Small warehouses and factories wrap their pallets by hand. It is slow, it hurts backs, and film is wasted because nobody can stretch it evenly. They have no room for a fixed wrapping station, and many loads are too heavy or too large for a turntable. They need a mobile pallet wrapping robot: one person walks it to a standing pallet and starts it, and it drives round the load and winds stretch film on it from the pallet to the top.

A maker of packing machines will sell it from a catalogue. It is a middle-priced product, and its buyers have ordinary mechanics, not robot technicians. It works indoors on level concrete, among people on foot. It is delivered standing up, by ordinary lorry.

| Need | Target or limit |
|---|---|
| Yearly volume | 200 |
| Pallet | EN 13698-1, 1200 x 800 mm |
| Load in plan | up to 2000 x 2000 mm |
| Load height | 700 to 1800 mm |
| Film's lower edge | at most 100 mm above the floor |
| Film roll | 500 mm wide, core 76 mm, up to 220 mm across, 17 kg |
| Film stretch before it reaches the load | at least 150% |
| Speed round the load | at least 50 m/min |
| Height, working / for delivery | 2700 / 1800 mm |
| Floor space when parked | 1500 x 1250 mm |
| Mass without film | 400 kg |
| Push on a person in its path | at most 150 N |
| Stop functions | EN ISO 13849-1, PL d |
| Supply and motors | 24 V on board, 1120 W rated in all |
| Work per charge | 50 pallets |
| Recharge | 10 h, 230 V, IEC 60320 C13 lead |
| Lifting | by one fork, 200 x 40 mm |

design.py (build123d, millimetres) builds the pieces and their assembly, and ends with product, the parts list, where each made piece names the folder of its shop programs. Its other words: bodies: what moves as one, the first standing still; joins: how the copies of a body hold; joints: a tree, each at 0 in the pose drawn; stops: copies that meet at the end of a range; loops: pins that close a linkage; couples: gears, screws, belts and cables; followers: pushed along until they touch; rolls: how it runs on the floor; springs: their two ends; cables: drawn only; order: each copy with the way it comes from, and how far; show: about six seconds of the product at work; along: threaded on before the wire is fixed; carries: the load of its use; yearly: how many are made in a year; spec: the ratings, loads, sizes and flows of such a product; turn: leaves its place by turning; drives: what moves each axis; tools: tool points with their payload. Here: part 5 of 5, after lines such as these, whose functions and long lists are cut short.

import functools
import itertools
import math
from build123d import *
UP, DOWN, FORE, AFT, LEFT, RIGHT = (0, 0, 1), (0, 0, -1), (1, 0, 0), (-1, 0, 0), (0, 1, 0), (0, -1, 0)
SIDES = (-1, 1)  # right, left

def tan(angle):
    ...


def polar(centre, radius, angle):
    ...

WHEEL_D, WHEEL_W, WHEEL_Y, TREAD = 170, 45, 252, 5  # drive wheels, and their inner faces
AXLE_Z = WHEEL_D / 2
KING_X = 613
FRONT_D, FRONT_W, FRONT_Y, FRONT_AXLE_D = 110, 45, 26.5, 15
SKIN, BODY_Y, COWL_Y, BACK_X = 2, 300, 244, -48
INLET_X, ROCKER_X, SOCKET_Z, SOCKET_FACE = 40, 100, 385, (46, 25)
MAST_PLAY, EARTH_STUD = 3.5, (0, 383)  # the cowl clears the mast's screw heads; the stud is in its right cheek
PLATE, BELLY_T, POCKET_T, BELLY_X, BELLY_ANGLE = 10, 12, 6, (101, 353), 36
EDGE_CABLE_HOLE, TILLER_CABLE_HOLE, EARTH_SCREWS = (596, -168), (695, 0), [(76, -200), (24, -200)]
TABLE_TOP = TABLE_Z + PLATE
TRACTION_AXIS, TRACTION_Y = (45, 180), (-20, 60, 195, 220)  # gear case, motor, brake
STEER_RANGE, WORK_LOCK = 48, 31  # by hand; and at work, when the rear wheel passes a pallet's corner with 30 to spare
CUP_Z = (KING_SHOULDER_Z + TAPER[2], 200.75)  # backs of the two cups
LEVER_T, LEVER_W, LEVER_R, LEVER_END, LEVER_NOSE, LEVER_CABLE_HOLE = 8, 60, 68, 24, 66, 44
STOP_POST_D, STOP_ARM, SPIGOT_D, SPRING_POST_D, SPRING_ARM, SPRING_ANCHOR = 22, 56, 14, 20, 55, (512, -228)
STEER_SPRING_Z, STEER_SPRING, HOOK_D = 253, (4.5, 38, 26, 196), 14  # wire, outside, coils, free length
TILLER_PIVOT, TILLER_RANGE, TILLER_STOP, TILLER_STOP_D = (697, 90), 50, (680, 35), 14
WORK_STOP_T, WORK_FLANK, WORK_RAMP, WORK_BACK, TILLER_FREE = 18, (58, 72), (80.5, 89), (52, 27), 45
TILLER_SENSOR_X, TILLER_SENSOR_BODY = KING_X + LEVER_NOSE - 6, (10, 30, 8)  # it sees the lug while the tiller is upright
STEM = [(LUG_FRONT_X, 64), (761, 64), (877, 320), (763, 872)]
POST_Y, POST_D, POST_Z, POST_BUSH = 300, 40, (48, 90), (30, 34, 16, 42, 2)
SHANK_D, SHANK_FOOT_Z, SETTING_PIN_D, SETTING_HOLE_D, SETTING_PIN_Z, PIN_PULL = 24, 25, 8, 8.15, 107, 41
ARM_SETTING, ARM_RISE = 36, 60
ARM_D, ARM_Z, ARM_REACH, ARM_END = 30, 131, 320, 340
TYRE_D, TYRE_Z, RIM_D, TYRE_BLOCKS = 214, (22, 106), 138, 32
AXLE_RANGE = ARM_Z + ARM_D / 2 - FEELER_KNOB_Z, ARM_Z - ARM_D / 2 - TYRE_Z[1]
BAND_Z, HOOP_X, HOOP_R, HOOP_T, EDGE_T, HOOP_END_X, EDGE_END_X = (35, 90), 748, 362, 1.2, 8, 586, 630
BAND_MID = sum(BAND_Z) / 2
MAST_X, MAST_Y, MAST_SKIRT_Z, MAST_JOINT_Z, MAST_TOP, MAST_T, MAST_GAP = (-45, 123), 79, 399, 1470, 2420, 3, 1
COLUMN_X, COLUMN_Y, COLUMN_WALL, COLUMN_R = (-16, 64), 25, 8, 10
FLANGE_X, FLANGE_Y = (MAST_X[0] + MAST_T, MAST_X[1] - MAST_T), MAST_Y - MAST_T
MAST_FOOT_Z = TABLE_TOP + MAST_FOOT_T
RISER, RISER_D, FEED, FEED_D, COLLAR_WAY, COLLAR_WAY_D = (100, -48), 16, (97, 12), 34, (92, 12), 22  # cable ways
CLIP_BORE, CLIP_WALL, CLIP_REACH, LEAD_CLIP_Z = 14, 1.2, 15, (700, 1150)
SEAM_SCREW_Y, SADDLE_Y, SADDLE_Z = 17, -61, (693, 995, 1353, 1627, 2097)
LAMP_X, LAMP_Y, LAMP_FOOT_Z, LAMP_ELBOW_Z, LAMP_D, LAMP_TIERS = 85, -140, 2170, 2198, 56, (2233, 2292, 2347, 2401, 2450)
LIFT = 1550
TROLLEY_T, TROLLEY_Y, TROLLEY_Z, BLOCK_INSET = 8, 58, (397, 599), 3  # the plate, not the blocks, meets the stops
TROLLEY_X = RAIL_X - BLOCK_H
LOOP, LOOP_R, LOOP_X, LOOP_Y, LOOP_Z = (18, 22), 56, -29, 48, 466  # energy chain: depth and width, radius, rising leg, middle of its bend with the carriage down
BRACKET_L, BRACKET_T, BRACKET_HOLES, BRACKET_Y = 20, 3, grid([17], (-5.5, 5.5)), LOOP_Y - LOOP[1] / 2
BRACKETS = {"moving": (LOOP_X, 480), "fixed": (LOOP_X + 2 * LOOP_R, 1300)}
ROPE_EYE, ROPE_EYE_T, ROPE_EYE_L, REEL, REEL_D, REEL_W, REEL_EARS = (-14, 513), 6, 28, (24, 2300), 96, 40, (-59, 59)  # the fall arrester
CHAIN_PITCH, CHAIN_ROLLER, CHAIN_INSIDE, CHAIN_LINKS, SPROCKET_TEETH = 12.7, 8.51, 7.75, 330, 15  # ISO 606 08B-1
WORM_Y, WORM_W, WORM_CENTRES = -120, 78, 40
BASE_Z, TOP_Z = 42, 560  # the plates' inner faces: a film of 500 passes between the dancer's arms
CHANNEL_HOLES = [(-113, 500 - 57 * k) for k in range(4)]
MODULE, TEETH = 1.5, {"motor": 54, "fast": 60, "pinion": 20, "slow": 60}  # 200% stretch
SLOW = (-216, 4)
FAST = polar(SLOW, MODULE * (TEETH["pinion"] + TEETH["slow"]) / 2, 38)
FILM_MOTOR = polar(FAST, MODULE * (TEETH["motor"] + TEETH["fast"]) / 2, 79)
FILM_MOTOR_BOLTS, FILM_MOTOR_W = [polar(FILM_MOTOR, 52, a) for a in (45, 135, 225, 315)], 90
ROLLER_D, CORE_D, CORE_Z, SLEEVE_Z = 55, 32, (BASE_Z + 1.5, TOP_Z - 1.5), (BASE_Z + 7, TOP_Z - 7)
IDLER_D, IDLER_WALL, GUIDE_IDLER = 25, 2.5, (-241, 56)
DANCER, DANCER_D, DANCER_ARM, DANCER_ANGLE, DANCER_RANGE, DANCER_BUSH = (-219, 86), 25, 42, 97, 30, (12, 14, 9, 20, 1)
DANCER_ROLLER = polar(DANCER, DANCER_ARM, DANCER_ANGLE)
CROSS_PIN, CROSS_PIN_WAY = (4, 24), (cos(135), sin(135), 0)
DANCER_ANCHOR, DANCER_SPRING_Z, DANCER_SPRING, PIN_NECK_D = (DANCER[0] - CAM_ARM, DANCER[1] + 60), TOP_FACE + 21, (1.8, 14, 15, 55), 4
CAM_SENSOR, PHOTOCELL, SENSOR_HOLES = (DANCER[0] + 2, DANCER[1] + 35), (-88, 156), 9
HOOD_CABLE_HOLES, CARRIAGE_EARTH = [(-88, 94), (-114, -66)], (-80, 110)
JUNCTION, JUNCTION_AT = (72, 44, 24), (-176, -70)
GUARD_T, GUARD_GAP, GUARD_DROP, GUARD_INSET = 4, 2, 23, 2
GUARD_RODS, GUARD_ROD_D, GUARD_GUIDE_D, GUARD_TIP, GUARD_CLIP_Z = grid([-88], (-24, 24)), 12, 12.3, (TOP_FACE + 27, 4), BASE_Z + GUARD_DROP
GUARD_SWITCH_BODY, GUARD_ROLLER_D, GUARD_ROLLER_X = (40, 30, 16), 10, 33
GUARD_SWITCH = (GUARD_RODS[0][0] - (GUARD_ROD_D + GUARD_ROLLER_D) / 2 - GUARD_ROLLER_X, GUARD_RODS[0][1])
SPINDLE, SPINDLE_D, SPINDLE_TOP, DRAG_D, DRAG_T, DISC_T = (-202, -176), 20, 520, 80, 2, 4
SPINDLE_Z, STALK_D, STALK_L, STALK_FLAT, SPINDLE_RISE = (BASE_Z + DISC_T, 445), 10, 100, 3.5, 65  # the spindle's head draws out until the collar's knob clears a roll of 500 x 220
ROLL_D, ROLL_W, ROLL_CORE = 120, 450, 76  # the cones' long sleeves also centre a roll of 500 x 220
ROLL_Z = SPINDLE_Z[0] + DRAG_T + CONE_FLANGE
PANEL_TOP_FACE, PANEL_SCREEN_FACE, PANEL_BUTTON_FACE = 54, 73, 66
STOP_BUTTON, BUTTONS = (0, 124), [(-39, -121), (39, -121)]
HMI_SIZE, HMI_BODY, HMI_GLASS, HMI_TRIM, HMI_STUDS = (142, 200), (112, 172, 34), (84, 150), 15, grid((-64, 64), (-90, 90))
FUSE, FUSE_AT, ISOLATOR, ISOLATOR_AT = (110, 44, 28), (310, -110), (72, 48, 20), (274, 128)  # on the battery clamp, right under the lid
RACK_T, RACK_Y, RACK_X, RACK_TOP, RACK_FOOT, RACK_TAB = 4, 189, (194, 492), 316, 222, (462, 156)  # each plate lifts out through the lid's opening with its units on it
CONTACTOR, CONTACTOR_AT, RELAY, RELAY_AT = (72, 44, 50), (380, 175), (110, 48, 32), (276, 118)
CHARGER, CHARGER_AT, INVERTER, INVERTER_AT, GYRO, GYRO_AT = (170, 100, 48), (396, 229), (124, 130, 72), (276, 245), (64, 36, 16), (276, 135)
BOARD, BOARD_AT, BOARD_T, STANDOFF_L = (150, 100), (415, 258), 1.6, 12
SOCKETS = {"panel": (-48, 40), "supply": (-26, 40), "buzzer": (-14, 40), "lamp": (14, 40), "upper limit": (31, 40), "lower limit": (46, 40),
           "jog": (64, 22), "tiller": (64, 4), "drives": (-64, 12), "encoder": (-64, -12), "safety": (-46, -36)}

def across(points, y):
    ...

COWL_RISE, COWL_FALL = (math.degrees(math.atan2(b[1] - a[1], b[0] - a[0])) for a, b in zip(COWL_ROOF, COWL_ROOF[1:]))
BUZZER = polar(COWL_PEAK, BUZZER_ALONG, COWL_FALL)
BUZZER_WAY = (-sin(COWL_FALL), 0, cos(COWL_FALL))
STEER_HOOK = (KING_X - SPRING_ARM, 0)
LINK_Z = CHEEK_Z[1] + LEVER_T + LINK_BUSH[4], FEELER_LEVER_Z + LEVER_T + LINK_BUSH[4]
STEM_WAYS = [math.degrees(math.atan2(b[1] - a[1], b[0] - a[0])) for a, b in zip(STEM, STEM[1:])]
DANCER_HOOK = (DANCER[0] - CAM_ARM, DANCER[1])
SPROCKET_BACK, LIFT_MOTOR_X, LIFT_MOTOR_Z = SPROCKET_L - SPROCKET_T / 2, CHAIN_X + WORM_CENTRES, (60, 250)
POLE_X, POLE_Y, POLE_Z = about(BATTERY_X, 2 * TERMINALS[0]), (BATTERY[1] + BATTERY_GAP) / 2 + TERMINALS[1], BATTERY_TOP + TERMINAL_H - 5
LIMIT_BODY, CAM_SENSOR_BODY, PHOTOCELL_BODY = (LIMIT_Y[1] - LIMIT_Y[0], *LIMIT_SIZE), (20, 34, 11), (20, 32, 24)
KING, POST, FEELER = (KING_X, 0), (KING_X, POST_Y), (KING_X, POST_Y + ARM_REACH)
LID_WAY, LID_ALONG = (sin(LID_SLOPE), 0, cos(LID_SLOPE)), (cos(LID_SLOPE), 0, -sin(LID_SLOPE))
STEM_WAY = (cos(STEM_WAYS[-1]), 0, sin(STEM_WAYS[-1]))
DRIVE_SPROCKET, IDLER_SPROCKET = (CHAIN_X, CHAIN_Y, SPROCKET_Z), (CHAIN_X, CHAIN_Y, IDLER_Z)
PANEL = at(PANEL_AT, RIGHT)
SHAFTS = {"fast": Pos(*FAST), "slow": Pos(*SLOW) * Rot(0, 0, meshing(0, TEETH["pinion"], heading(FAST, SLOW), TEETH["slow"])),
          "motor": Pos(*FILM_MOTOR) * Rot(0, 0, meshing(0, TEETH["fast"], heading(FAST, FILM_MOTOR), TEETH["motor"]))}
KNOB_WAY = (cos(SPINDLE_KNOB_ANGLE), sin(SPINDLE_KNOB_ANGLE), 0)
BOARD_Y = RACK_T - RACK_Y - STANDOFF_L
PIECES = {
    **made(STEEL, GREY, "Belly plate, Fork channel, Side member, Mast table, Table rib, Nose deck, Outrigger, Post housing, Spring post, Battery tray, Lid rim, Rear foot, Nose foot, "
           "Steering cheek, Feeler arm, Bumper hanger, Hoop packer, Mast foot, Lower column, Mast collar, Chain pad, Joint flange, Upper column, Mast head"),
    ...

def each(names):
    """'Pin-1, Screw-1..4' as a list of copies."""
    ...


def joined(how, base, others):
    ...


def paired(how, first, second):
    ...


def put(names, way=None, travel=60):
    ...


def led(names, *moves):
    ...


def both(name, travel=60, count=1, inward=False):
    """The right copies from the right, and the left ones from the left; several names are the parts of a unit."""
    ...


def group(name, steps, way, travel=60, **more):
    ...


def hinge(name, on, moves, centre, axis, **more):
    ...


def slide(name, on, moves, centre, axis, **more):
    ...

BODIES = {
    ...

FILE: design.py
    "carriage": "Runner block-1..2, Trolley plate-1, Chain anchor-1, Keeper pin-1..2, Block screw-1..8, Trolley lug-1, Moving bracket-1, Bracket screw-1..2, Rope eye-1, Rope eye screw-1, "
                "Carriage channel-1, Web cable bush-1, Carriage cable bush-1, Base plate-1, Carriage screw-1..4, Guard switch-1, Guard plunger-1, Guard switch screw-1..2, Junction box-1, Junction screw-1..2, "
                "Top plate-1, Top plate dowel-1..2, Top plate screw-1..3, Top plate nut-1..3, Earth lug-3, Earth lock washer-3, Earth screw-3, Roller outer ring-1..4, "
                "Film motor-1, Film motor screw-1..4, Idler pin-1..2, Idler inner ring-1..2, Dancer bush-1..2, Anchor pin-1, Cam stop-1..2, Dancer spring-1, Dancer sensor-1, Sensor screw-1..2, Photocell-1, "
                "Photocell screw-1..2, Hood-1, Hood post-1..2, Hood screw-1..2, Film spindle-1, Spindle set screw-1, Spindle screw-1, Drag disc-1, Drag washer-1",
    "foot guard": "Guard plate-1, Guard rod-1..2, Guard clip-1..2",
    "spindle head": "Spindle head-1, Spindle collar-1, Spindle knob-1, Spindle stud-1",
    **{f"{which} roller": f"Roller core-{k}, Roller sleeve-{k}, Roller inner ring-{k}, Roller inner ring-{k + 2}, Gear key-{k}, Gear washer-{k}, Gear screw-{k}, {gears}"
       for k, which, gears in ((1, "fast", "Fast gear-1, Stretch pinion-1"), (2, "slow", "Slow gear-1"))},
    "film drive": "Film motor shaft-1, Motor gear-1, Gear key-3, Gear washer-3, Gear screw-3",
    "guide roller": "Guide roller-1, Idler outer ring-1..2",
    "dancer": "Dancer post-1, Dancer arm-1..2, Dancer pin-1..2, Idler inner ring-3..4, Dancer cam-1, Cross pin-1, Cam pin-1",
    "dancer roller": "Dancer roller-1, Idler outer ring-3..4",
    "film roll": "Film roll-1, Film cone-1..2",
}

JOINS = [
    *joined("weld", "Belly plate-1", "Fork channel-1, Side member-1..2"),
    *joined("weld", "Fork channel-1", "Side member-1..2, Battery tray-1"),
    *joined("weld", "Mast table-1", "Side member-1..2, Table rib-1..2"),
    *[join for k in (1, 2) for join in joined("weld", f"Table rib-{k}", "Side member-1..2")],
    *joined("weld", "Nose deck-1", "Belly plate-1, Side member-1..2, Outrigger-1, Stop post-1..2, Work stop-1, Spring post-1"),
    *joined("weld", "Battery tray-1", "Weld nut-1..2"),
    *joined("weld", "Outrigger-1", "Post housing-1"),
    *joined("weld", "Shell wall-1", "Right fender-1, Left fender-1, Lid rim-1, Rear foot-1..2, Nose foot-1..2"),
    *joined("weld", "Right cowl-1", "Right fender-1, Cowl top-1, Earth stud-1"),
    *joined("weld", "Left cowl-1", "Left fender-1, Cowl top-1"),
    *joined("weld", "Lid-1", "Lid rib-1..2"),
    *joined("weld", "Kingpin-1", "Steering cheek-1..2, Steering lever-1"),
    *joined("weld", "Steering lever-1", "Steering cheek-1..2"),
    *joined("weld", "Tiller stem-1", "Tiller lug-1, Grip half-1..2"),
    *paired("weld", "Spring pin-1, Feeler lever-1, Feeler arm-1, Chain anchor-1, Carriage channel-1", "Spring lever-1, Feeler shaft-1, Arm hub-1, Trolley plate-1, Base plate-1"),
    *joined("weld", "Lower column-1", "Mast foot-1, Mast collar-1, Chain pad-1, Joint flange-1"),
    *joined("weld", "Upper column-1", "Joint flange-2, Mast head-1"),
    *joined("weld", "Trolley plate-1", "Trolley lug-1"),
    *joined("weld", "Guard plate-1", "Guard rod-1..2"),
    *joined("weld", "Dancer post-1", "Dancer arm-1..2"),
    *joined("weld", "Hood-1", "Hood post-1..2"),
    *paired("overmould", "Roller sleeve-1..2", "Roller core-1..2"),
    *joined("glue", "Bumper hoop-1", "Safety edge-1"),
    *[join for k in (1, 2) for join in joined("press", f"Battery-{k}", f"Terminal boot-{2 * k - 1}..{2 * k}")],
    *joined("press", "Kingpin housing-1", "Kingpin cup-1..2, Kingpin seal-1"),
    *joined("press", "Kingpin-1", "Kingpin cone-1"),
    *joined("press", "Post housing-1", "Post bush-1..2"),
    *joined("press", "Tie link-1", "Link bush-1..2"),
    *joined("press", "Chain anchor-1", "Keeper pin-1..2"),
    *joined("press", "Cross pin-1", "Dancer cam-1, Dancer post-1"),
    *paired("press", "Jog switch-1, Cam pin-1", "Tiller stem-1, Dancer cam-1"),
    *paired("press", "Steering cable bush-1, Tiller cable bush-1", "Steering lever-1, Tiller lug-1"),
    *joined("press", "Carriage channel-1", "Web cable bush-1, Carriage cable bush-1"),
    *joined("press", "Right cowl-1", "Cowl nut-1..2"),
    *joined("press", "Left cowl-1", "Cowl nut-3..4"),
    *joined("press", "Joint flange-1", "Joint dowel-1..2"),
    *joined("press", "Drive plate-1", "Standoff-1..6"),
    *joined("press", "Lower section-1", "Clinch nut-1..2"),
    *joined("press", "Base plate-1", "Idler pin-1, Dancer bush-1"),
    *joined("press", "Top plate-1", "Idler pin-2, Dancer bush-2, Anchor pin-1, Cam stop-1..2, Top plate dowel-1..2"),
    *paired("press", "Roller inner ring-1..4", "Roller core-1..2, Roller core-1..2"),
    *paired("press", "Dancer pin-1..2", "Dancer arm-1..2"),
    *joined("glue", "Touch panel-1", "Touch glass-1, Touch panel edge-1..2"),
    *joined("press", "Guide roller-1", "Idler outer ring-1..2"),
    *joined("press", "Dancer roller-1", "Idler outer ring-3..4"),
    *joined("snap", "Right cowl-1", "Charging inlet-1, Main switch-1"),
    *joined("snap", "Feeler shaft-1", "Post circlip-1"),
    *joined("rests", "Film cone-1", "Film roll-1"),
    *joined("rests", "Film roll-1", "Film cone-2"),
]

SLOW_WAY, MOTOR_WAY = (tuple(SHAFTS[which].x_axis.direction) for which in ("slow", "motor"))
LIFTED_OUT = lambda side: {"path": [[0, 0, 29.5], [0, side * 220, 0]]}
ORDER = [
    put("Belly plate-1"), put("Fork channel-1", UP, 130), put("Side member-1..2", UP, 130), *group("battery tray", [put("Battery tray-1"), put("Weld nut-1..2", DOWN)], UP, 290), put("Table rib-1..2", UP, 80), put("Mast table-1", UP, 20), put("Nose deck-1", UP, 230),
    put("Outrigger-1", LEFT, 200), put("Post housing-1", LEFT), put("Stop post-1..2, Work stop-1", DOWN), put("Spring post-1", UP, 240),
    *group("lift drive", [put("Lift motor-1, Lift shaft-1"), put("Sprocket key-1", FORE, 90), put("Drive sprocket-1", LEFT), put("Sprocket screw-1", UP)], DOWN, 360),
    put("Lift motor screw-1..4, Earth lug-1..2", UP), put("Earth lock washer-1..2", UP), put("Earth screw-1..2", UP), put("Transaxle-1, Half shaft-1..2", AFT, 160), *both("Axle bolt", 90, 2), put("Wheel key-1..2", FORE, 40),
    *both("Drive wheel + Drive tread"), *both("Hub cap"), *both("Hub screw"),
    *group("kingpin housing", [put("Kingpin housing-1"), put("Kingpin cup-1, Kingpin cone-1", DOWN), put("Kingpin cup-2, Kingpin cone-2", UP), put("Kingpin seal-1", DOWN)], UP, 240),
    put("Housing screw-1..4", UP, 230),
    *group("steering head", [put("Kingpin-1"), *both("Steering cheek"), put("Steering lever-1", UP, 150), put("Steering cable bush-1", UP, 150), put("Front axle-1", LEFT, 110), *both("Front wheel + Front tread + Front wheel sleeve"),
                             *both("Axle washer"), *both("Axle screw"), put("Tiller sensor-1", DOWN, 100), put("Tiller sensor screw-1..2", DOWN, 100), put("Tiller stop-1", FORE), *both("Tiller stop screw", 90)], DOWN, 260),
    put("Post bush-1", DOWN), put("Post bush-2", UP, 100),
    *group("feeler post", [put("Feeler shaft-1"), put("Feeler lever-1", UP, 70)], UP, 130), put("Post circlip-1", DOWN),
    *group("tie link", [put("Tie link-1"), put("Link bush-1..2", DOWN), put("Link sleeve-1..2", UP)], LEFT, 360), put("Link washer-1..2", UP, 260), put("Link screw-1..2", UP, 260),
    *group("spring lever", [put("Spring lever-1"), put("Spring pin-1", UP)], UP, 160), put("Kingpin nut-1", UP, 140), put("Kingpin nut-2", UP, 140), put("Steering spring-1", UP, 140),
    *group("tiller", [put("Tiller lug-1"), put("Tiller stem-1", FORE), *both("Grip half"), put("Tiller cable bush-1", AFT), put("Jog switch-1", STEM_WAY)], FORE, 90),
    put("Friction washer-1..2", FORE), *both("Friction washer screw"), put("Hinge bolt-1", RIGHT, 130), put("Hinge nut-1", LEFT),
    *group("bumper", [put("Bumper beam-1"), put("Bumper hanger-1..2", FORE), put("Beam bolt-1..4", AFT), *group("hoop", [put("Bumper hoop-1"), put("Safety edge-1", UP)], UP),
                      put("Hoop packer-1, Hoop packer-3", DOWN), put("Hoop packer-2, Hoop packer-4", UP), *both("Hoop screw", 40, 4), *both("Hoop nut", 40, 4, True)], DOWN, 150),
    put("Hanger screw-1..4", UP, 250),
    *group("feeler", [put("Arm hub-1"), put("Feeler arm-1", LEFT),
                      *group("feeler wheel", [put("Feeler axle-1"), put("Feeler rim-1, Feeler tyre-1, Feeler sleeve-1", UP, 170), led("Feeler clip-1", (-22, 0, 0), (0, 0, 100))], DOWN, 90),
                      put("Feeler knob-1", UP), put("Clamp knob-1, Clamp stud-1", LEFT)], UP, 110),
    put("Setting pin-1, Pull ring-1", FORE),
    put("Clamp rod-1..2", UP, 280), put("Battery-1..2", UP, 270), put("Terminal boot-1..4", UP),
    *group("battery clamp", [put("Battery clamp-1"), put("Main fuse-1", UP), put("Battery switch-1, Battery switch knob-1", UP), put("Holder screw-1..4", UP)], UP, 90), put("Clamp nut-1..2", UP),
    *group("shell", [put("Shell wall-1"), put("Right fender-1, Left fender-1", UP, 250), put("Right cowl-1, Left cowl-1", AFT, 260), put("Cowl nut-1..4", FORE, 10), put("Cowl top-1", UP), put("Lid rim-1", UP, 130), put("Rear foot-1..2, Nose foot-1..2", DOWN, 160),
                     put("Earth stud-1", LEFT), put("Earth lug-4", LEFT), put("Earth lock washer-4", LEFT), put("Earth nut-1", LEFT),
                     put("Charging inlet-1", RIGHT, 90), put("Main switch-1, Main rocker-1", RIGHT, 90), put("Buzzer-1", BUZZER_WAY, 90), put("Buzzer nut-1", -Vector(BUZZER_WAY), 50)], UP, 900),
    put("Rear foot washer-1..2, Nose foot washer-1..2", UP, 360), put("Rear foot screw-1..2, Nose foot screw-1..2", UP, 360),
    *group("drive plate", [put("Drive plate-1"), put("Standoff-1..6", LEFT), put("DC drive-1..2, Contactor-1, Safety relay-1, Control board-1", RIGHT), put("Unit screw-1..12, Board screw-1..6", RIGHT)], UP, 340),
    *group("charger plate", [put("Charger plate-1"), put("Charger-1, Film inverter-1, Gyro-1", LEFT), put("Unit screw-13..22", LEFT, 90)], UP, 340), put("Plate screw-1..4", UP, 340),
    *group("lower mast", [put("Mast foot-1"), put("Lower column-1", UP), put("Mast collar-1", FORE, 180), put("Chain pad-1", LEFT), put("Joint flange-1", UP), put("Joint dowel-1..2", UP), put("Lower rail-1", AFT), put("Rail screw-1..13", AFT),
                          put("Lift stop-1, Fixed bracket-1", LEFT), put("Lift stop screw-1..2, Bracket screw-3..4", LEFT), put("Cable clip-6..7", FORE), put("Column clip screw-1..2", FORE)], UP, 90),
    led("Foot screw-1..6", (0, 0, 130), (-220, 0, 0)), put("Runner block-1", UP, 1260), put("Runner block-2", UP, 1160),
    *group("upper mast", [put("Joint flange-2"), put("Upper column-1", UP), put("Mast head-1", UP), put("Upper rail-1", AFT), put("Rail screw-16..24", AFT), put("Lift stop-2, Fall arrester-1", LEFT), put("Lift stop screw-3..4, Arrester screw-1..2", LEFT),
                          put("Tension plate-1", RIGHT), put("Tension washer-1..2", RIGHT), put("Tension clamp screw-1..2", RIGHT), put("Idler sprocket-1, Idler sleeve-1", RIGHT), put("Idler bolt-1", RIGHT), put("Tension bolt-1", UP, 80)],
           None, path=[[0, 0, 14], [200, 0, 0]]),
    put("Joint screw-1..5", UP), put("Joint nut-1..5", DOWN), put("Rail screw-14..15", AFT),
    *group("trolley", [put("Trolley plate-1"), put("Chain anchor-1, Trolley lug-1", FORE)], AFT, 80), put("Block screw-1..8", AFT), put("Moving bracket-1, Rope eye-1", LEFT), put("Bracket screw-1..2, Rope eye screw-1", LEFT),
    {"put": ["Lift chain-1"], "in_place": "threaded"}, put("Keeper pin-1..2", RIGHT), put("Rear cover-1", AFT), put("Rear cover screw-1..4", AFT),
    *group("lower section", [put("Lower section-1"), put("Clinch nut-1..2, Panel grommet-1", LEFT), put("Cable clip-1..3", LEFT, 80), put("Clip screw-1..3", FORE, 20), put("Clip nut-1..3", AFT, 20),
                             *group("panel", [put("Panel housing-1"), put("Touch panel-1, Touch glass-1, Touch panel edge-1..2", RIGHT), put("Touch panel nut-1..2, Panel spacer-1..2", LEFT, 80), put("Stop button-1, Stop button head-1", RIGHT, 80),
                                              put("Push button-1, Reset cap-1", RIGHT, 80), put("Push button-2, Start cap-1", RIGHT, 80), put("Button nut-1..3", LEFT, 80)], RIGHT),
                             put("Panel screw-1..2", RIGHT, 90), put("Spacer screw-1..2", LEFT, 100)], None, **LIFTED_OUT(-1)),
    *group("lower cover", [put("Lower cover-1"), put("Limit sensor-1", AFT), put("Limit screw-1..2", AFT)], None, **LIFTED_OUT(1)),
    *group("upper section", [put("Upper section-1"), put("Cable clip-4..5", LEFT, 80), put("Clip screw-4..5", FORE, 20), put("Clip nut-4..5", AFT, 20)], RIGHT, 120),
    put("Section screw-1..6", RIGHT), put("Lamp bracket-1, Lamp base-1, Green lamp-1, Yellow lamp-1, Red lamp-1", RIGHT), put("Lamp nut-1", LEFT, 170),
    *group("upper cover", [put("Upper cover-1"), put("Limit sensor-2", AFT), put("Limit screw-3..4", AFT)], LEFT, 160),
    put("Cover screw-1..6", LEFT), put("Seam screw-1..9", FORE),
    *group("carriage frame", [put("Base plate-1"), put("Carriage channel-1", UP), put("Web cable bush-1", AFT, 8), put("Carriage cable bush-1", RIGHT), put("Dancer bush-1", UP), put("Idler pin-1", DOWN),
                              *group("foot guard", [put("Guard plate-1"), put("Guard rod-1..2", UP)], DOWN, 580), put("Guard clip-1..2", AFT, 22),
                              put("Drag disc-1", UP), put("Film spindle-1", UP), put("Spindle screw-1", DOWN), put("Spindle head-1", UP, 110), put("Spindle set screw-1", FORE, 20)], AFT),
    put("Carriage screw-1..4", AFT, 220),
    *[step for k in (1, 2) for step in group(f"stretch roller {k}", [put(f"Roller core-{k}"), put(f"Roller sleeve-{k}", UP, 560), put(f"Roller outer ring-{k}, Roller inner ring-{k}", DOWN),
                                                                     put(f"Roller outer ring-{k + 2}, Roller inner ring-{k + 2}", UP)], UP, 560)],
    *group("guide roller", [put("Guide roller-1"), put("Idler outer ring-1, Idler inner ring-1", DOWN), put("Idler outer ring-2, Idler inner ring-2", UP)], UP, 560),
    *group("dancer", [put("Dancer post-1"), put("Dancer arm-1", DOWN), put("Dancer arm-2", UP),
                      *group("dancer roller", [put("Dancer roller-1"), put("Idler outer ring-3, Idler inner ring-3", DOWN), put("Idler outer ring-4, Idler inner ring-4", UP)], LEFT),
                      put("Dancer pin-1", DOWN), put("Dancer pin-2", UP)], UP, 560),
    *group("top plate", [put("Top plate-1"), put("Dancer bush-2", DOWN), put("Idler pin-2, Anchor pin-1, Cam stop-1..2, Top plate dowel-1..2", UP),
                         put("Film motor-1, Film motor shaft-1", DOWN), put("Film motor screw-1..4, Dancer sensor-1, Junction box-1", UP), put("Sensor screw-1..2, Junction screw-1..2", UP), put("Photocell-1", DOWN), put("Photocell screw-1..2", DOWN),
                         put("Earth lug-3", DOWN), put("Earth lock washer-3", DOWN), put("Earth screw-3", DOWN)], UP, 260),
    put("Top plate screw-1..3", UP), led("Top plate nut-1..2", (0, 0, -20), (-20, 0, 0)), put("Top plate nut-3", DOWN, 20), put("Gear key-1", FORE, 20), put("Gear key-2", SLOW_WAY, 20), put("Gear key-3", MOTOR_WAY, 20),
    put("Guard switch-1, Guard plunger-1", UP), put("Guard switch screw-1..2", UP), put("Stretch pinion-1", UP), put("Slow gear-1", UP), put("Fast gear-1", UP), put("Motor gear-1", UP), put("Gear washer-1..3", UP), put("Gear screw-1..3", UP),
    *group("cam", [put("Dancer cam-1"), put("Cam pin-1", UP)], UP), put("Cross pin-1", CROSS_PIN_WAY, 70), put("Dancer spring-1", UP),
    *group("hood", [put("Hood-1"), put("Hood post-1..2", DOWN)], UP), led("Hood screw-1", (0, 0, -60), (-80, 0, 0)), led("Hood screw-2", (0, 0, -60), (0, 120, 0)),
    *group("lid", [put("Lid-1"), put("Lid rib-1..2", DOWN)], UP), put("Lid screw-1..3", LID_WAY),
    put("Drag washer-1", UP, 500), put("Film cone-1", UP, 500), put("Film roll-1", UP, 500), put("Film cone-2", UP, 130),
    *group("collar", [put("Spindle collar-1"), put("Spindle knob-1, Spindle stud-1", KNOB_WAY)], UP),
]


def cable(d, colour, *way):
    """Through corners that are rounded to three diameters, or to a fourth number; a body's name stands before the first of its points."""
    body, corners = "frame", []
    for item in way:
        body, corners = (item, corners) if isinstance(item, str) else (body, [*corners, (body, Vector(item[:3]), (*item, 3.1 * d)[3])])
    runs = [(b - a).normalized() for (_, a, _), (_, b, _) in zip(corners, corners[1:])]
    through = [(*corners[0][:2], runs[0])]
    for (body, corner, radius), before, after in zip(corners[1:], runs, runs[1:]):
        back = radius * tan(before.get_angle(after) / 2)
        bend = [(body, corner - before * back, before), (body, corner + after * back, after)] if back > 0.5 else [(body, corner, after)]
        through += [point for point in bend if (point[1] - through[-1][1]).length > 0.1]
    through.append((*corners[-1][:2], runs[-1]))
    finish = colour if " " in colour else f"{colour} rubber"
    return {"d": d, "finish": finish, "through": [[body, [round(v, 2) for v in spot], [round(v, 3) for v in run]] for body, spot, run in through]}


def from_plug(name, y, z=None):
    """Out of its socket on the control board, and up or down to z."""
    x, height = (a + b for a, b in zip(BOARD_AT, SOCKETS[name]))
    return [(x, BOARD_Y - BOARD_T - 7, height), (x, y, height), *([(x, y, z)] if z else [])]


def up_the_feed(angle, x, y, z):
    """Under the table's rib at y and z, along x, and up through the mast's foot at that angle."""
    spot = polar(FEED, 10.5, angle)
    return (x, y, z), (x, math.copysign(70, y), z), (*spot, z), (*spot, MAST_FOOT_Z + 20)


def to_mast(name, out, angle, x, y, z):
    """From the board, aft outside the drives and in to the feed."""
    plug = from_plug(name, out)
    return *plug, (215, out, plug[-1][2]), (155, y, z), *up_the_feed(angle, x, y, z)


def in_clips(u, v, top):
    """Through the collar, and up the clips in the mast's right front corner."""
    return (93 + u, CLIP_Y + v, 432), (93 + u, CLIP_Y + v, 490), (CLIP_X + u, CLIP_Y + v, 640), (CLIP_X + u, CLIP_Y + v, top)


def over_the_joint(v):
    return (RISER[0], RISER[1] + v, 1430), (RISER[0], RISER[1] + v, 1510), (CLIP_X, CLIP_Y + v, 1580), (CLIP_X, CLIP_Y + v, 2110)


def hanging(y):
    """The energy chain's bend with the carriage down."""
    return [(x, y, LOOP_Z - LOOP_R, LOOP_R) for x in (BRACKETS["fixed"][0], LOOP_X)]


def to_carriage(v):
    """Through the collar, up the column's clips, and down the energy chain."""
    x, y = BRACKETS["fixed"][0], LOOP_Y - v
    return (*[(COLLAR_WAY[0], COLLAR_WAY[1] + v, z) for z in (435, 490)], *[(LEAD[0], LEAD[1] + v, z) for z in (640, 1190)], (x, v - 8, 1290), (x, v - 8, 1380 - v), (x, y, 1380 - v),
            *hanging(y), "carriage", (LOOP_X, y, BRACKETS["moving"][1]))


def in_panel(*points):
    return [tuple((PANEL * Pos(*point)).position) for point in points]


CLIP_X, CLIP_Y = FLANGE_X[1] - CLIP_BORE / 2 - CLIP_WALL, SADDLE_Y + CLIP_REACH
LEAD, LUG_Z, STUD_LUG = (COLUMN_X[1] + CLIP_BORE / 2 + CLIP_WALL, CLIP_REACH), TABLE_TOP + 2.5, (SKIN - COWL_Y + 3.5, EARTH_STUD[1])
EDGE_Y, HMI_BACK, JUNCTION_FRONT = -HOOP_R - EDGE_T / 2, PANEL_SCREEN_FACE - HMI_BODY[2], JUNCTION_AT[0] + JUNCTION[0] / 2 - 12

# Rails
#   battery: 2 x 12 V 100 Ah in series, 24 V; 10 mm2, plus through the 80 A fuse to the contactor, minus through the battery switch
#   power:   24 V behind the contactor, 50 A; feeds both DC drives
#   film:    24 V 12 A from the 15 A fuse to the film inverter, 2.5 mm2
#   control: 24 V 1.5 A from the 5 A fuse through the main switch to the control board, which feeds the safety relay and makes 5 V for its logic
#   mains:   230 V 2 A from the inlet to the fused charger only; chassis and shell each have their earth lug
#   charge:  24 V 15 A through the 20 A fuse to the battery; the charger's interlock contact bars travel through the drives' inhibit input
# Loads
#   traction motor 23 A (58 peak): DC drive-2, 2 x 6 mm2; its brake 0.8 A: that drive's brake output; held to 50 m/min, starts forward at 1 m/s2 at most, and reverses only with the carriage down
#   lift motor 16 A (32 peak): DC drive-1, 2 x 4 mm2; its encoder: board
#   film motor 3 x 230 V 1.1 A: film inverter, a screened cable of its own in the energy chain, its earth core on the top plate; it is enabled only while a cycle runs
#   stop button, safety edge and guard switch, two channels each: safety relay; the lower limit mutes the guard switch for the last 25 of the descent
#   contactor coil 0.33 A, the drives' enable and the inverter's safe torque off: safety relay, which reads the contactor back; a trip drops all drives and lets the brake close, whatever the board does
#   touch panel, start and reset buttons: board, 6 cores; stack light and buzzer: board outputs
#   lift limits, jog switch and tiller sensor: board inputs, each plug keyed to its own socket; a cycle starts only with the tiller upright, and stops if it is lowered
#   drives, inverter and gyro: RS-485; the gyro counts the laps, and stops a robot that has stopped turning or circles on
CABLES = [
    # battery
    cable(8, "black", (POLE_X[0], 9 - POLE_Y, POLE_Z), (POLE_X[0], POLE_Y - 9, POLE_Z)),
    cable(8, "red", (POLE_X[1] - 9, -POLE_Y, POLE_Z), (FUSE_AT[0] + FUSE[1] / 2, -POLE_Y, POLE_Z)),
    cable(8, "black", (POLE_X[1] - 9, POLE_Y, POLE_Z), (ISOLATOR_AT[0] + ISOLATOR[1] / 2, POLE_Y, POLE_Z)),
    cable(8, "red", (318, -153, 340), (318, -266, 340), (318, -266, CONTACTOR_AT[1]), (CONTACTOR_AT[0], -266, CONTACTOR_AT[1]), (CONTACTOR_AT[0], -RACK_Y - CONTACTOR[2], CONTACTOR_AT[1])),
    cable(8, "red", (356, -208, CONTACTOR_AT[1]), (326, -208, CONTACTOR_AT[1])),
    cable(8, "black", (262, 104, 334), (262, -206, 334), (262, -206, 307)),
    *[cable(d, colour, (x, -206, 223), (x, -206, 237)) for d, colour, x in ((7, "red", 280), (8, "black", 262), (5, "grey", 244))],
    cable(5, "red", (318, -67, 336), (318, 215, 336), (318, 215, 310)),
    cable(5, "black", (280, 152, 334), (280, 215, 334), (280, 215, 310)),
    cable(5, "red", (327, -67, 338), (327, 60, 338), (360, 170, 336), (360, 215, 336), (360, 215, 302)),
    cable(5, "black", (292, 152, 328), (292, 197, 328), (380, 197, 328), (380, 197, 302)),
    # traction and lift
    cable(11, "black", (226, -208, 200), (112, -208, 200), (112, 40, 200), (112, 130, 266), (TRACTION_AXIS[0] - 4, 130, 266), (TRACTION_AXIS[0] - 4, 130, 228)),
    cable(5, "black", (226, -212, TRACTION_AXIS[1]), (108, -212, TRACTION_AXIS[1]), (108, 208, TRACTION_AXIS[1]), (87, 208, TRACTION_AXIS[1])),
    cable(9, "black", (226, -208, 250), (125, -208, 250), (LIFT_MOTOR_X, -208, 215), (LIFT_MOTOR_X, WORM_Y - 40, 215)),
    cable(4, "grey", *from_plug("encoder", -233), (205, -233, 246), (180, -220, 150), (LIFT_MOTOR_X, -210, 120), (LIFT_MOTOR_X, -200, 72), (LIFT_MOTOR_X, WORM_Y - 28, 72)),
    # bus and stop circuit
    cable(4, "grey", *from_plug("drives", -221), (326, -221, 270)),
    cable(5, "grey", (244, -206, 307), (244, -206, 328), (244, 205, 328), (244, 205, 310)),
    cable(4, "grey", (346, 210, 250), (326, 210, 250)),
    cable(4, "grey", (GYRO_AT[0], 197, 153), (GYRO_AT[0], 197, 180)),
    cable(5, "yellow", *from_plug("safety", -222), (335, -222, 222), (335, -216, 114), (319, -216, 114)),
    cable(5, "yellow", (319, -204, 128), (CONTACTOR_AT[0], -204, 128), (CONTACTOR_AT[0], -204, 153)),
    cable(5, "yellow", (244, -206, 142), (244, -206, 153)),
    cable(5, "yellow", (EDGE_END_X, EDGE_Y, BAND_MID), (581, EDGE_Y, BAND_MID), (550, -304, BAND_MID), (*EDGE_CABLE_HOLE, BAND_MID), (*EDGE_CABLE_HOLE, 170), (500, -204, 170), (440, -210, 170), (400, -208, 102), (319, -208, 102)),
    cable(5, "yellow", (233, -198, 132), (170, -194, 132), (170, -194, 240), *up_the_feed(-112, 99, -194, 240), *in_clips(-3.6, 2.3, 1060),
          *in_panel((41, -120, -29), (41, -60, -29), (41, -60, 14), (41, STOP_BUTTON[1], 14), (9.5, STOP_BUTTON[1], 14))),
    # control supply and mains
    cable(5, "red", (288, -146, 344), (245, -160, 344), (150, -198, 338), (138, -198, 380), (ROCKER_X + 10, -198, SOCKET_Z + 5.5), (ROCKER_X + 10, 26 - COWL_Y, SOCKET_Z + 5.5)),
    cable(5, "red", *from_plug("supply", -223, 330), (146, -223, 330), (136, -186, 368), (ROCKER_X, -186, SOCKET_Z - 5.5), (ROCKER_X, 26 - COWL_Y, SOCKET_Z - 5.5)),
    cable(3, "black", *[(x - 5, y, z) for x, y, z in from_plug("supply", -216, 320)], (276, -216, 320), (276, -216, 307)),

    cable(4, "black", *from_plug("buzzer", -229, 332), (134, -229, 332), (130, -60, 345), (130, 0, 345), across([polar(BUZZER, 34, COWL_FALL - 90)], 0)[0]),
    cable(7, "black", (INLET_X - 7, 24 - COWL_Y, SOCKET_Z - 2), (INLET_X - 7, -170, SOCKET_Z - 2), (142, -170, SOCKET_Z - 2), (142, -170, 336), (142, 228, 336), (400, 228, 336), (400, 228, 302)),
    cable(3, "green", (INLET_X + 1, 24 - COWL_Y, SOCKET_Z + 2), (INLET_X + 1, EARTH_SCREWS[0][1], SOCKET_Z + 2), *[(EARTH_SCREWS[0][0] - u, EARTH_SCREWS[0][1], LUG_Z) for u in (24, 14)]),
    cable(3, "green", *[(EARTH_SCREWS[1][0] - u, EARTH_SCREWS[1][1], LUG_Z) for u in (14, 50)], (EARTH_STUD[0] - 26, -215, EARTH_STUD[1]), *[(EARTH_STUD[0] - u, *STUD_LUG) for u in (26, 14)]),
    # mast
    cable(7, "grey", *to_mast("panel", -233, -60, 102, -212, 286), *in_clips(0, -3.4, 1060), *in_panel((48, -120, -29), (48, -60, -29), (48, -60, HMI_BACK))),
    *[cable(4, "grey", *in_panel((x, y + 9.5, 24), (x, -76, 24), (x, -76, HMI_BACK))) for x, y in BUTTONS],
    cable(4.5, "grey", *to_mast("lamp", -240, -15, 107, -212, 277), *in_clips(3.9, 1.9, 1380), *over_the_joint(-2.5), (LAMP_X, CLIP_Y, LAMP_FOOT_Z), (LAMP_X, 12 - MAST_Y, LAMP_FOOT_Z)),
    cable(4, "grey", *to_mast("upper limit", -246, -160, 98, -212, 270), *in_clips(0.3, 4.9, 1380), *over_the_joint(2.5), (100, -20, 2128), (100, 62, 2128), (-10, 62, 2128), (-28, 49, 2105), (MAST_X[0], 49, 2105)),
    cable(4, "grey", *to_mast("lower limit", -252, 160, 98, -212, 263), (74, 68, 398), (-14, 68, 398), (-28, 47, 412), (MAST_X[0], 47, 412)),
    # tiller
    cable(4, "black", *from_plug("jog", -228, 186), (530, -190, 186), (670, -110, 186), (TILLER_CABLE_HOLE[0], -2, 186), (TILLER_CABLE_HOLE[0], -2, 134), "steering head", (KING_X + LEVER_CABLE_HOLE, -2, 134),
          (KING_X + LEVER_CABLE_HOLE, 0, STEM[0][1]), "tiller", (KING_X + LEVER_NOSE + 4, 0, STEM[0][1]), *across([*STEM[1:3], polar(STEM[3], -30, STEM_WAYS[-1])], 0)),
    cable(3, "black", *from_plug("tiller", -218, 179), (530, -184, 179), (666, -108, 179), (TILLER_CABLE_HOLE[0] - 3, 3, 179), (TILLER_CABLE_HOLE[0] - 3, 3, 134), "steering head", (KING_X + LEVER_CABLE_HOLE, 3, 134),
          (KING_X + LEVER_CABLE_HOLE, 3, 107), (TILLER_SENSOR_X - TILLER_SENSOR_BODY[0] / 2, 3, 107)),
    # carriage: the energy chain, its two cables, and the fall arrester's rope
    cable(LOOP[0], "black plastic", (BRACKETS["fixed"][0], LOOP_Y, BRACKETS["fixed"][1] - BRACKET_L / 2), *hanging(LOOP_Y), "carriage", (LOOP_X, LOOP_Y, BRACKETS["moving"][1] - BRACKET_L / 2)),
    cable(7, "orange", (226, 208, 282), *up_the_feed(105, 104, 208, 282), *to_carriage(3.5), (LOOP_X, 44.5, 512), (CHANNEL_HOLES[2][0], 44.5, 512), (CHANNEL_HOLES[2][0], 44.5, CHANNEL_HOLES[2][1]), (CHANNEL_HOLES[2][0], 105, CHANNEL_HOLES[2][1])),
    cable(7, "grey", (233, -198, 110), (150, -194, 110), (150, -194, 228), *up_the_feed(45, 106, -194, 228), *to_carriage(-3.5), (LOOP_X, 48, 521), (HOOD_CABLE_HOLES[1][0], 46, 521), (*HOOD_CABLE_HOLES[1], 521), (*HOOD_CABLE_HOLES[1], 582),
          (JUNCTION_FRONT, HOOD_CABLE_HOLES[1][1], 582)),
    cable(3, "stainless steel", (ROPE_EYE[0], BRACKET_Y + ROPE_EYE_T / 2, REEL[1] - REEL_D / 2), "carriage", (ROPE_EYE[0], BRACKET_Y + ROPE_EYE_T / 2, ROPE_EYE[1] + ROPE_EYE_L)),
    cable(3, "green", "carriage", *[(x, CARRIAGE_EARTH[1], TOP_Z - 2.5) for x in (CARRIAGE_EARTH[0] - 14, FILM_MOTOR[0] + FILM_MOTOR_W / 2)]),
    cable(4, "yellow", "carriage", (GUARD_SWITCH[0] - GUARD_SWITCH_BODY[0] / 2, -30, 578), (-168, -30, 578), (-168, JUNCTION_AT[1] + JUNCTION[1] / 2, 578)),
    cable(4, "grey", "carriage", (*PHOTOCELL, TOP_Z - PHOTOCELL_BODY[2]), (*PHOTOCELL, 518), (*HOOD_CABLE_HOLES[0], 518), (*HOOD_CABLE_HOLES[0], 591), (-102, 60, 591), (-102, -59, 591), (JUNCTION_FRONT, -59, 591)),
    cable(4, "grey", "carriage", (CAM_SENSOR[0], CAM_SENSOR[1] + CAM_SENSOR_BODY[1] / 2, 578), (CAM_SENSOR[0], 152, 579), (-104, 152, 580), (-108, 90, 591), (-108, -53, 591), (JUNCTION_FRONT, -53, 591)),
]


def wrapping(travel, steering, lift, dancer, seconds):
    """The film is paid out as fast as the robot travels; a third of that length leaves the roll."""
    turned = lambda d, share=1: round(360 * travel * share / (math.pi * d))
    return {"move": {"roll": travel, "steering": steering, "lift": lift, "dancer": dancer, "feeler wheel": turned(TYRE_D), "film drive": -turned(ROLLER_D, TEETH["fast"] / TEETH["motor"]),
                     "film roll": -turned(ROLL_D, TEETH["pinion"] / TEETH["slow"]), "guide roller": -turned(IDLER_D), "dancer roller": turned(IDLER_D)}, "seconds": seconds, "steady": True}


product = {
    "name": "Self-propelled pallet wrapping robot",
    "yearly": 200,
    "pieces": PIECES,
    "bodies": {name: each(copies) for name, copies in BODIES.items()},
    "joins": JOINS,
    "joints": [
        *[hinge(f"{side} wheel", "frame", f"{side} wheel", (0, s * WHEEL_Y, AXLE_Z), LEFT) for s, side in zip(SIDES, ("right", "left"))],
        # The spring turns it left until the feeler meets the pallet or the lug meets the work stop; the lock beyond that needs the tiller lowered
        hinge("steering", "frame", "steering head", (*KING, CUP_Z[0]), UP, range=[-STEER_RANGE, STEER_RANGE], holds_by="load", after={"tiller": TILLER_FREE}),
        *[hinge(f"{side} front wheel", "steering head", f"{side} front wheel", (KING_X, s * (FRONT_Y + FRONT_W / 2), FRONT_D / 2), LEFT) for s, side in zip(SIDES, ("right", "left"))],
        hinge("tiller", "steering head", "tiller", across([TILLER_PIVOT], 0)[0], LEFT, range=[0, TILLER_RANGE], holds_by=["Friction washer-1", "Tiller lug-1"]),
        hinge("tie link", "steering head", "tie link", (KING_X - LEVER_R, 0, LINK_Z[0]), UP),
        hinge("feeler post", "frame", "feeler post", (*POST, POST_Z[1]), UP),
        slide("setting pin", "feeler post", "setting pin", (*POST, SETTING_PIN_Z), FORE, range=[0, PIN_PULL], comes_out=True),
        # The arm is pinned back and down again for steering by hand
        {**slide("feeler setting", "feeler post", "feeler arm", (*POST, ARM_Z), UP, range={"slide": [0, ARM_RISE], "turn": [-ARM_SETTING, 0]}, comes_out=True, holds_by=["Setting pin-1", "Arm hub-1"], after={"setting pin": PIN_PULL}), "type": "turn-slide"},
        slide("feeler height", "feeler arm", "feeler axle", (*FEELER, ARM_Z), UP, range=list(AXLE_RANGE), holds_by=["Clamp stud-1", "Feeler axle-1"]),
        hinge("feeler wheel", "feeler axle", "feeler wheel", (*FEELER, sum(TYRE_Z) / 2), UP),
        slide("lift", "frame", "carriage", (TROLLEY_X, 0, sum(TROLLEY_Z) / 2), UP, range=[0, LIFT]),
        slide("foot guard", "carriage", "foot guard", (GUARD_RODS[0][0], 0, BASE_Z), DOWN, range=[-GUARD_GAP, GUARD_DROP], after={"lift": 100}),
        slide("spindle head", "carriage", "spindle head", (*SPINDLE, SPINDLE_Z[1]), UP, range=[0, SPINDLE_RISE], holds_by=["Spindle set screw-1", "Spindle head-1"]),
        hinge("drive sprocket", "frame", "drive sprocket", DRIVE_SPROCKET, LEFT),
        hinge("idler sprocket", "frame", "idler sprocket", IDLER_SPROCKET, LEFT),
        hinge("film drive", "carriage", "film drive", (*FILM_MOTOR, TOP_Z), UP),
        hinge("fast roller", "carriage", "fast roller", (*FAST, TOP_Z), UP),
        hinge("slow roller", "carriage", "slow roller", (*SLOW, TOP_Z), UP),
        hinge("guide roller", "carriage", "guide roller", (*GUIDE_IDLER, TOP_Z - PLATE), UP),
        hinge("dancer", "carriage", "dancer", (*DANCER, TOP_Z), UP, range=[0, DANCER_RANGE]),
        hinge("dancer roller", "dancer", "dancer roller", (*DANCER_ROLLER, TOP_Z - 2 * PLATE), UP),
        hinge("film roll", "carriage", "film roll", (*SPINDLE, ROLL_Z), UP),
    ],
    "stops": [{"joint": joint, "at": end, "between": each(pair)} for joint, end, pair in (
        ("steering", -STEER_RANGE, "Steering lever-1, Stop post-1"), ("steering", STEER_RANGE, "Steering lever-1, Stop post-2"),
        ("tiller", 0, "Tiller lug-1, Steering lever-1"), ("tiller", TILLER_RANGE, "Tiller stem-1, Tiller stop-1"),
        ("setting pin", 0, "Setting pin-1, Feeler shaft-1"),
        ("lift", 0, "Trolley plate-1, Lift stop-1"), ("lift", LIFT, "Trolley plate-1, Lift stop-2"),
        ("foot guard", -GUARD_GAP, "Guard plate-1, Base plate-1"), ("foot guard", GUARD_DROP, "Guard clip-1, Base plate-1"),
        ("spindle head", 0, "Spindle head-1, Film spindle-1"), ("spindle head", SPINDLE_RISE, "Spindle head-1, Spindle set screw-1"),
        ("dancer", 0, "Dancer cam-1, Cam stop-1"), ("dancer", DANCER_RANGE, "Dancer cam-1, Cam stop-2"))],
    "loops": [{"between": ["tie link", "feeler post"], "at": [KING_X - LEVER_R, POST_Y, LINK_Z[1]], "axis": list(UP)}],
    "followers": [{"joint": "foot guard", "between": ["Guard plate-1", "Rear cover-1"], "toward": 1}],
    "couples": [
        {"follows": "drive sprocket", "drive": "lift", "ratio": 360 / (SPROCKET_TEETH * CHAIN_PITCH), "between": ["Drive sprocket-1", "Chain anchor-1"], "belt": "Lift chain-1"},
        {"follows": "idler sprocket", "drive": "drive sprocket", "between": ["Idler sprocket-1", "Drive sprocket-1"], "belt": "Lift chain-1"},
        {"follows": "fast roller", "drive": "film drive", "ratio": -TEETH["motor"] / TEETH["fast"], "between": ["Fast gear-1", "Motor gear-1"]},
        {"follows": "slow roller", "drive": "fast roller", "ratio": -TEETH["pinion"] / TEETH["slow"], "between": ["Slow gear-1", "Stretch pinion-1"]},
    ],
    "rolls": {"along": list(FORE), "wheels": [["right wheel", "Drive tread-1"], ["left wheel", "Drive tread-2"], ["right front wheel", "Front tread-1"], ["left front wheel", "Front tread-2"]]},
    "springs": [
        # The tension springs are given from the middle of one pin to that of the other; their eyes lie round the pins
        {"copy": "Steering spring-1", "from": ["steering head", [*STEER_HOOK, STEER_SPRING_Z]], "to": ["frame", [*SPRING_ANCHOR, STEER_SPRING_Z]]},
        {"copy": "Dancer spring-1", "from": ["dancer", [*DANCER_HOOK, DANCER_SPRING_Z]], "to": ["carriage", [*DANCER_ANCHOR, DANCER_SPRING_Z]]},
    ],
    "drives": [
        *[{"joint": f"{side} wheel", "by": ["Transaxle-1", f"Half shaft-{k}"], "rated": 18, "peak": 45, "speed": 696, "brake": True, "with": f"{other} wheel"}
          for k, side, other in ((1, "right", "left"), (2, "left", "right"))],
        {"joint": "lift", "by": ["Lift motor-1", "Lift shaft-1"], "rated": 1300, "peak": 2600, "speed": 95},
        {"joint": "film drive", "by": ["Film motor-1", "Film motor shaft-1"], "rated": 3.5, "peak": 7, "speed": 2800},
    ],
    "carries": [{"on": ["Film spindle-1"], "newtons": 170}],
    "tools": [{"on": "Film spindle-1", "at": [*SPINDLE, ROLL_Z + ROLL_W / 2], "payload_kg": 17}],
    "cables": CABLES,
    "order": ORDER,
    "show": [
        {"move": {"tiller": TILLER_FREE}, "seconds": 0.5},
        {"move": {"tiller": 0, "setting pin": PIN_PULL}, "seconds": 0.5},
        {"move": {"feeler setting.slide": ARM_RISE, "feeler setting.turn": -ARM_SETTING}, "seconds": 0.5},
        {"move": {"setting pin": 0, "feeler height": AXLE_RANGE[1]}, "seconds": 0.3},
        wrapping(250, WORK_LOCK, 500, 20, 1.6), wrapping(600, 0, LIFT, 10, 2.2), wrapping(850, WORK_LOCK, 700, 20, 1.6),
    ],
    "spec": {"size": [None, None, LAMP_TIERS[-1]], "grams": 350000, "volts": 24, "watts": 1120},
}
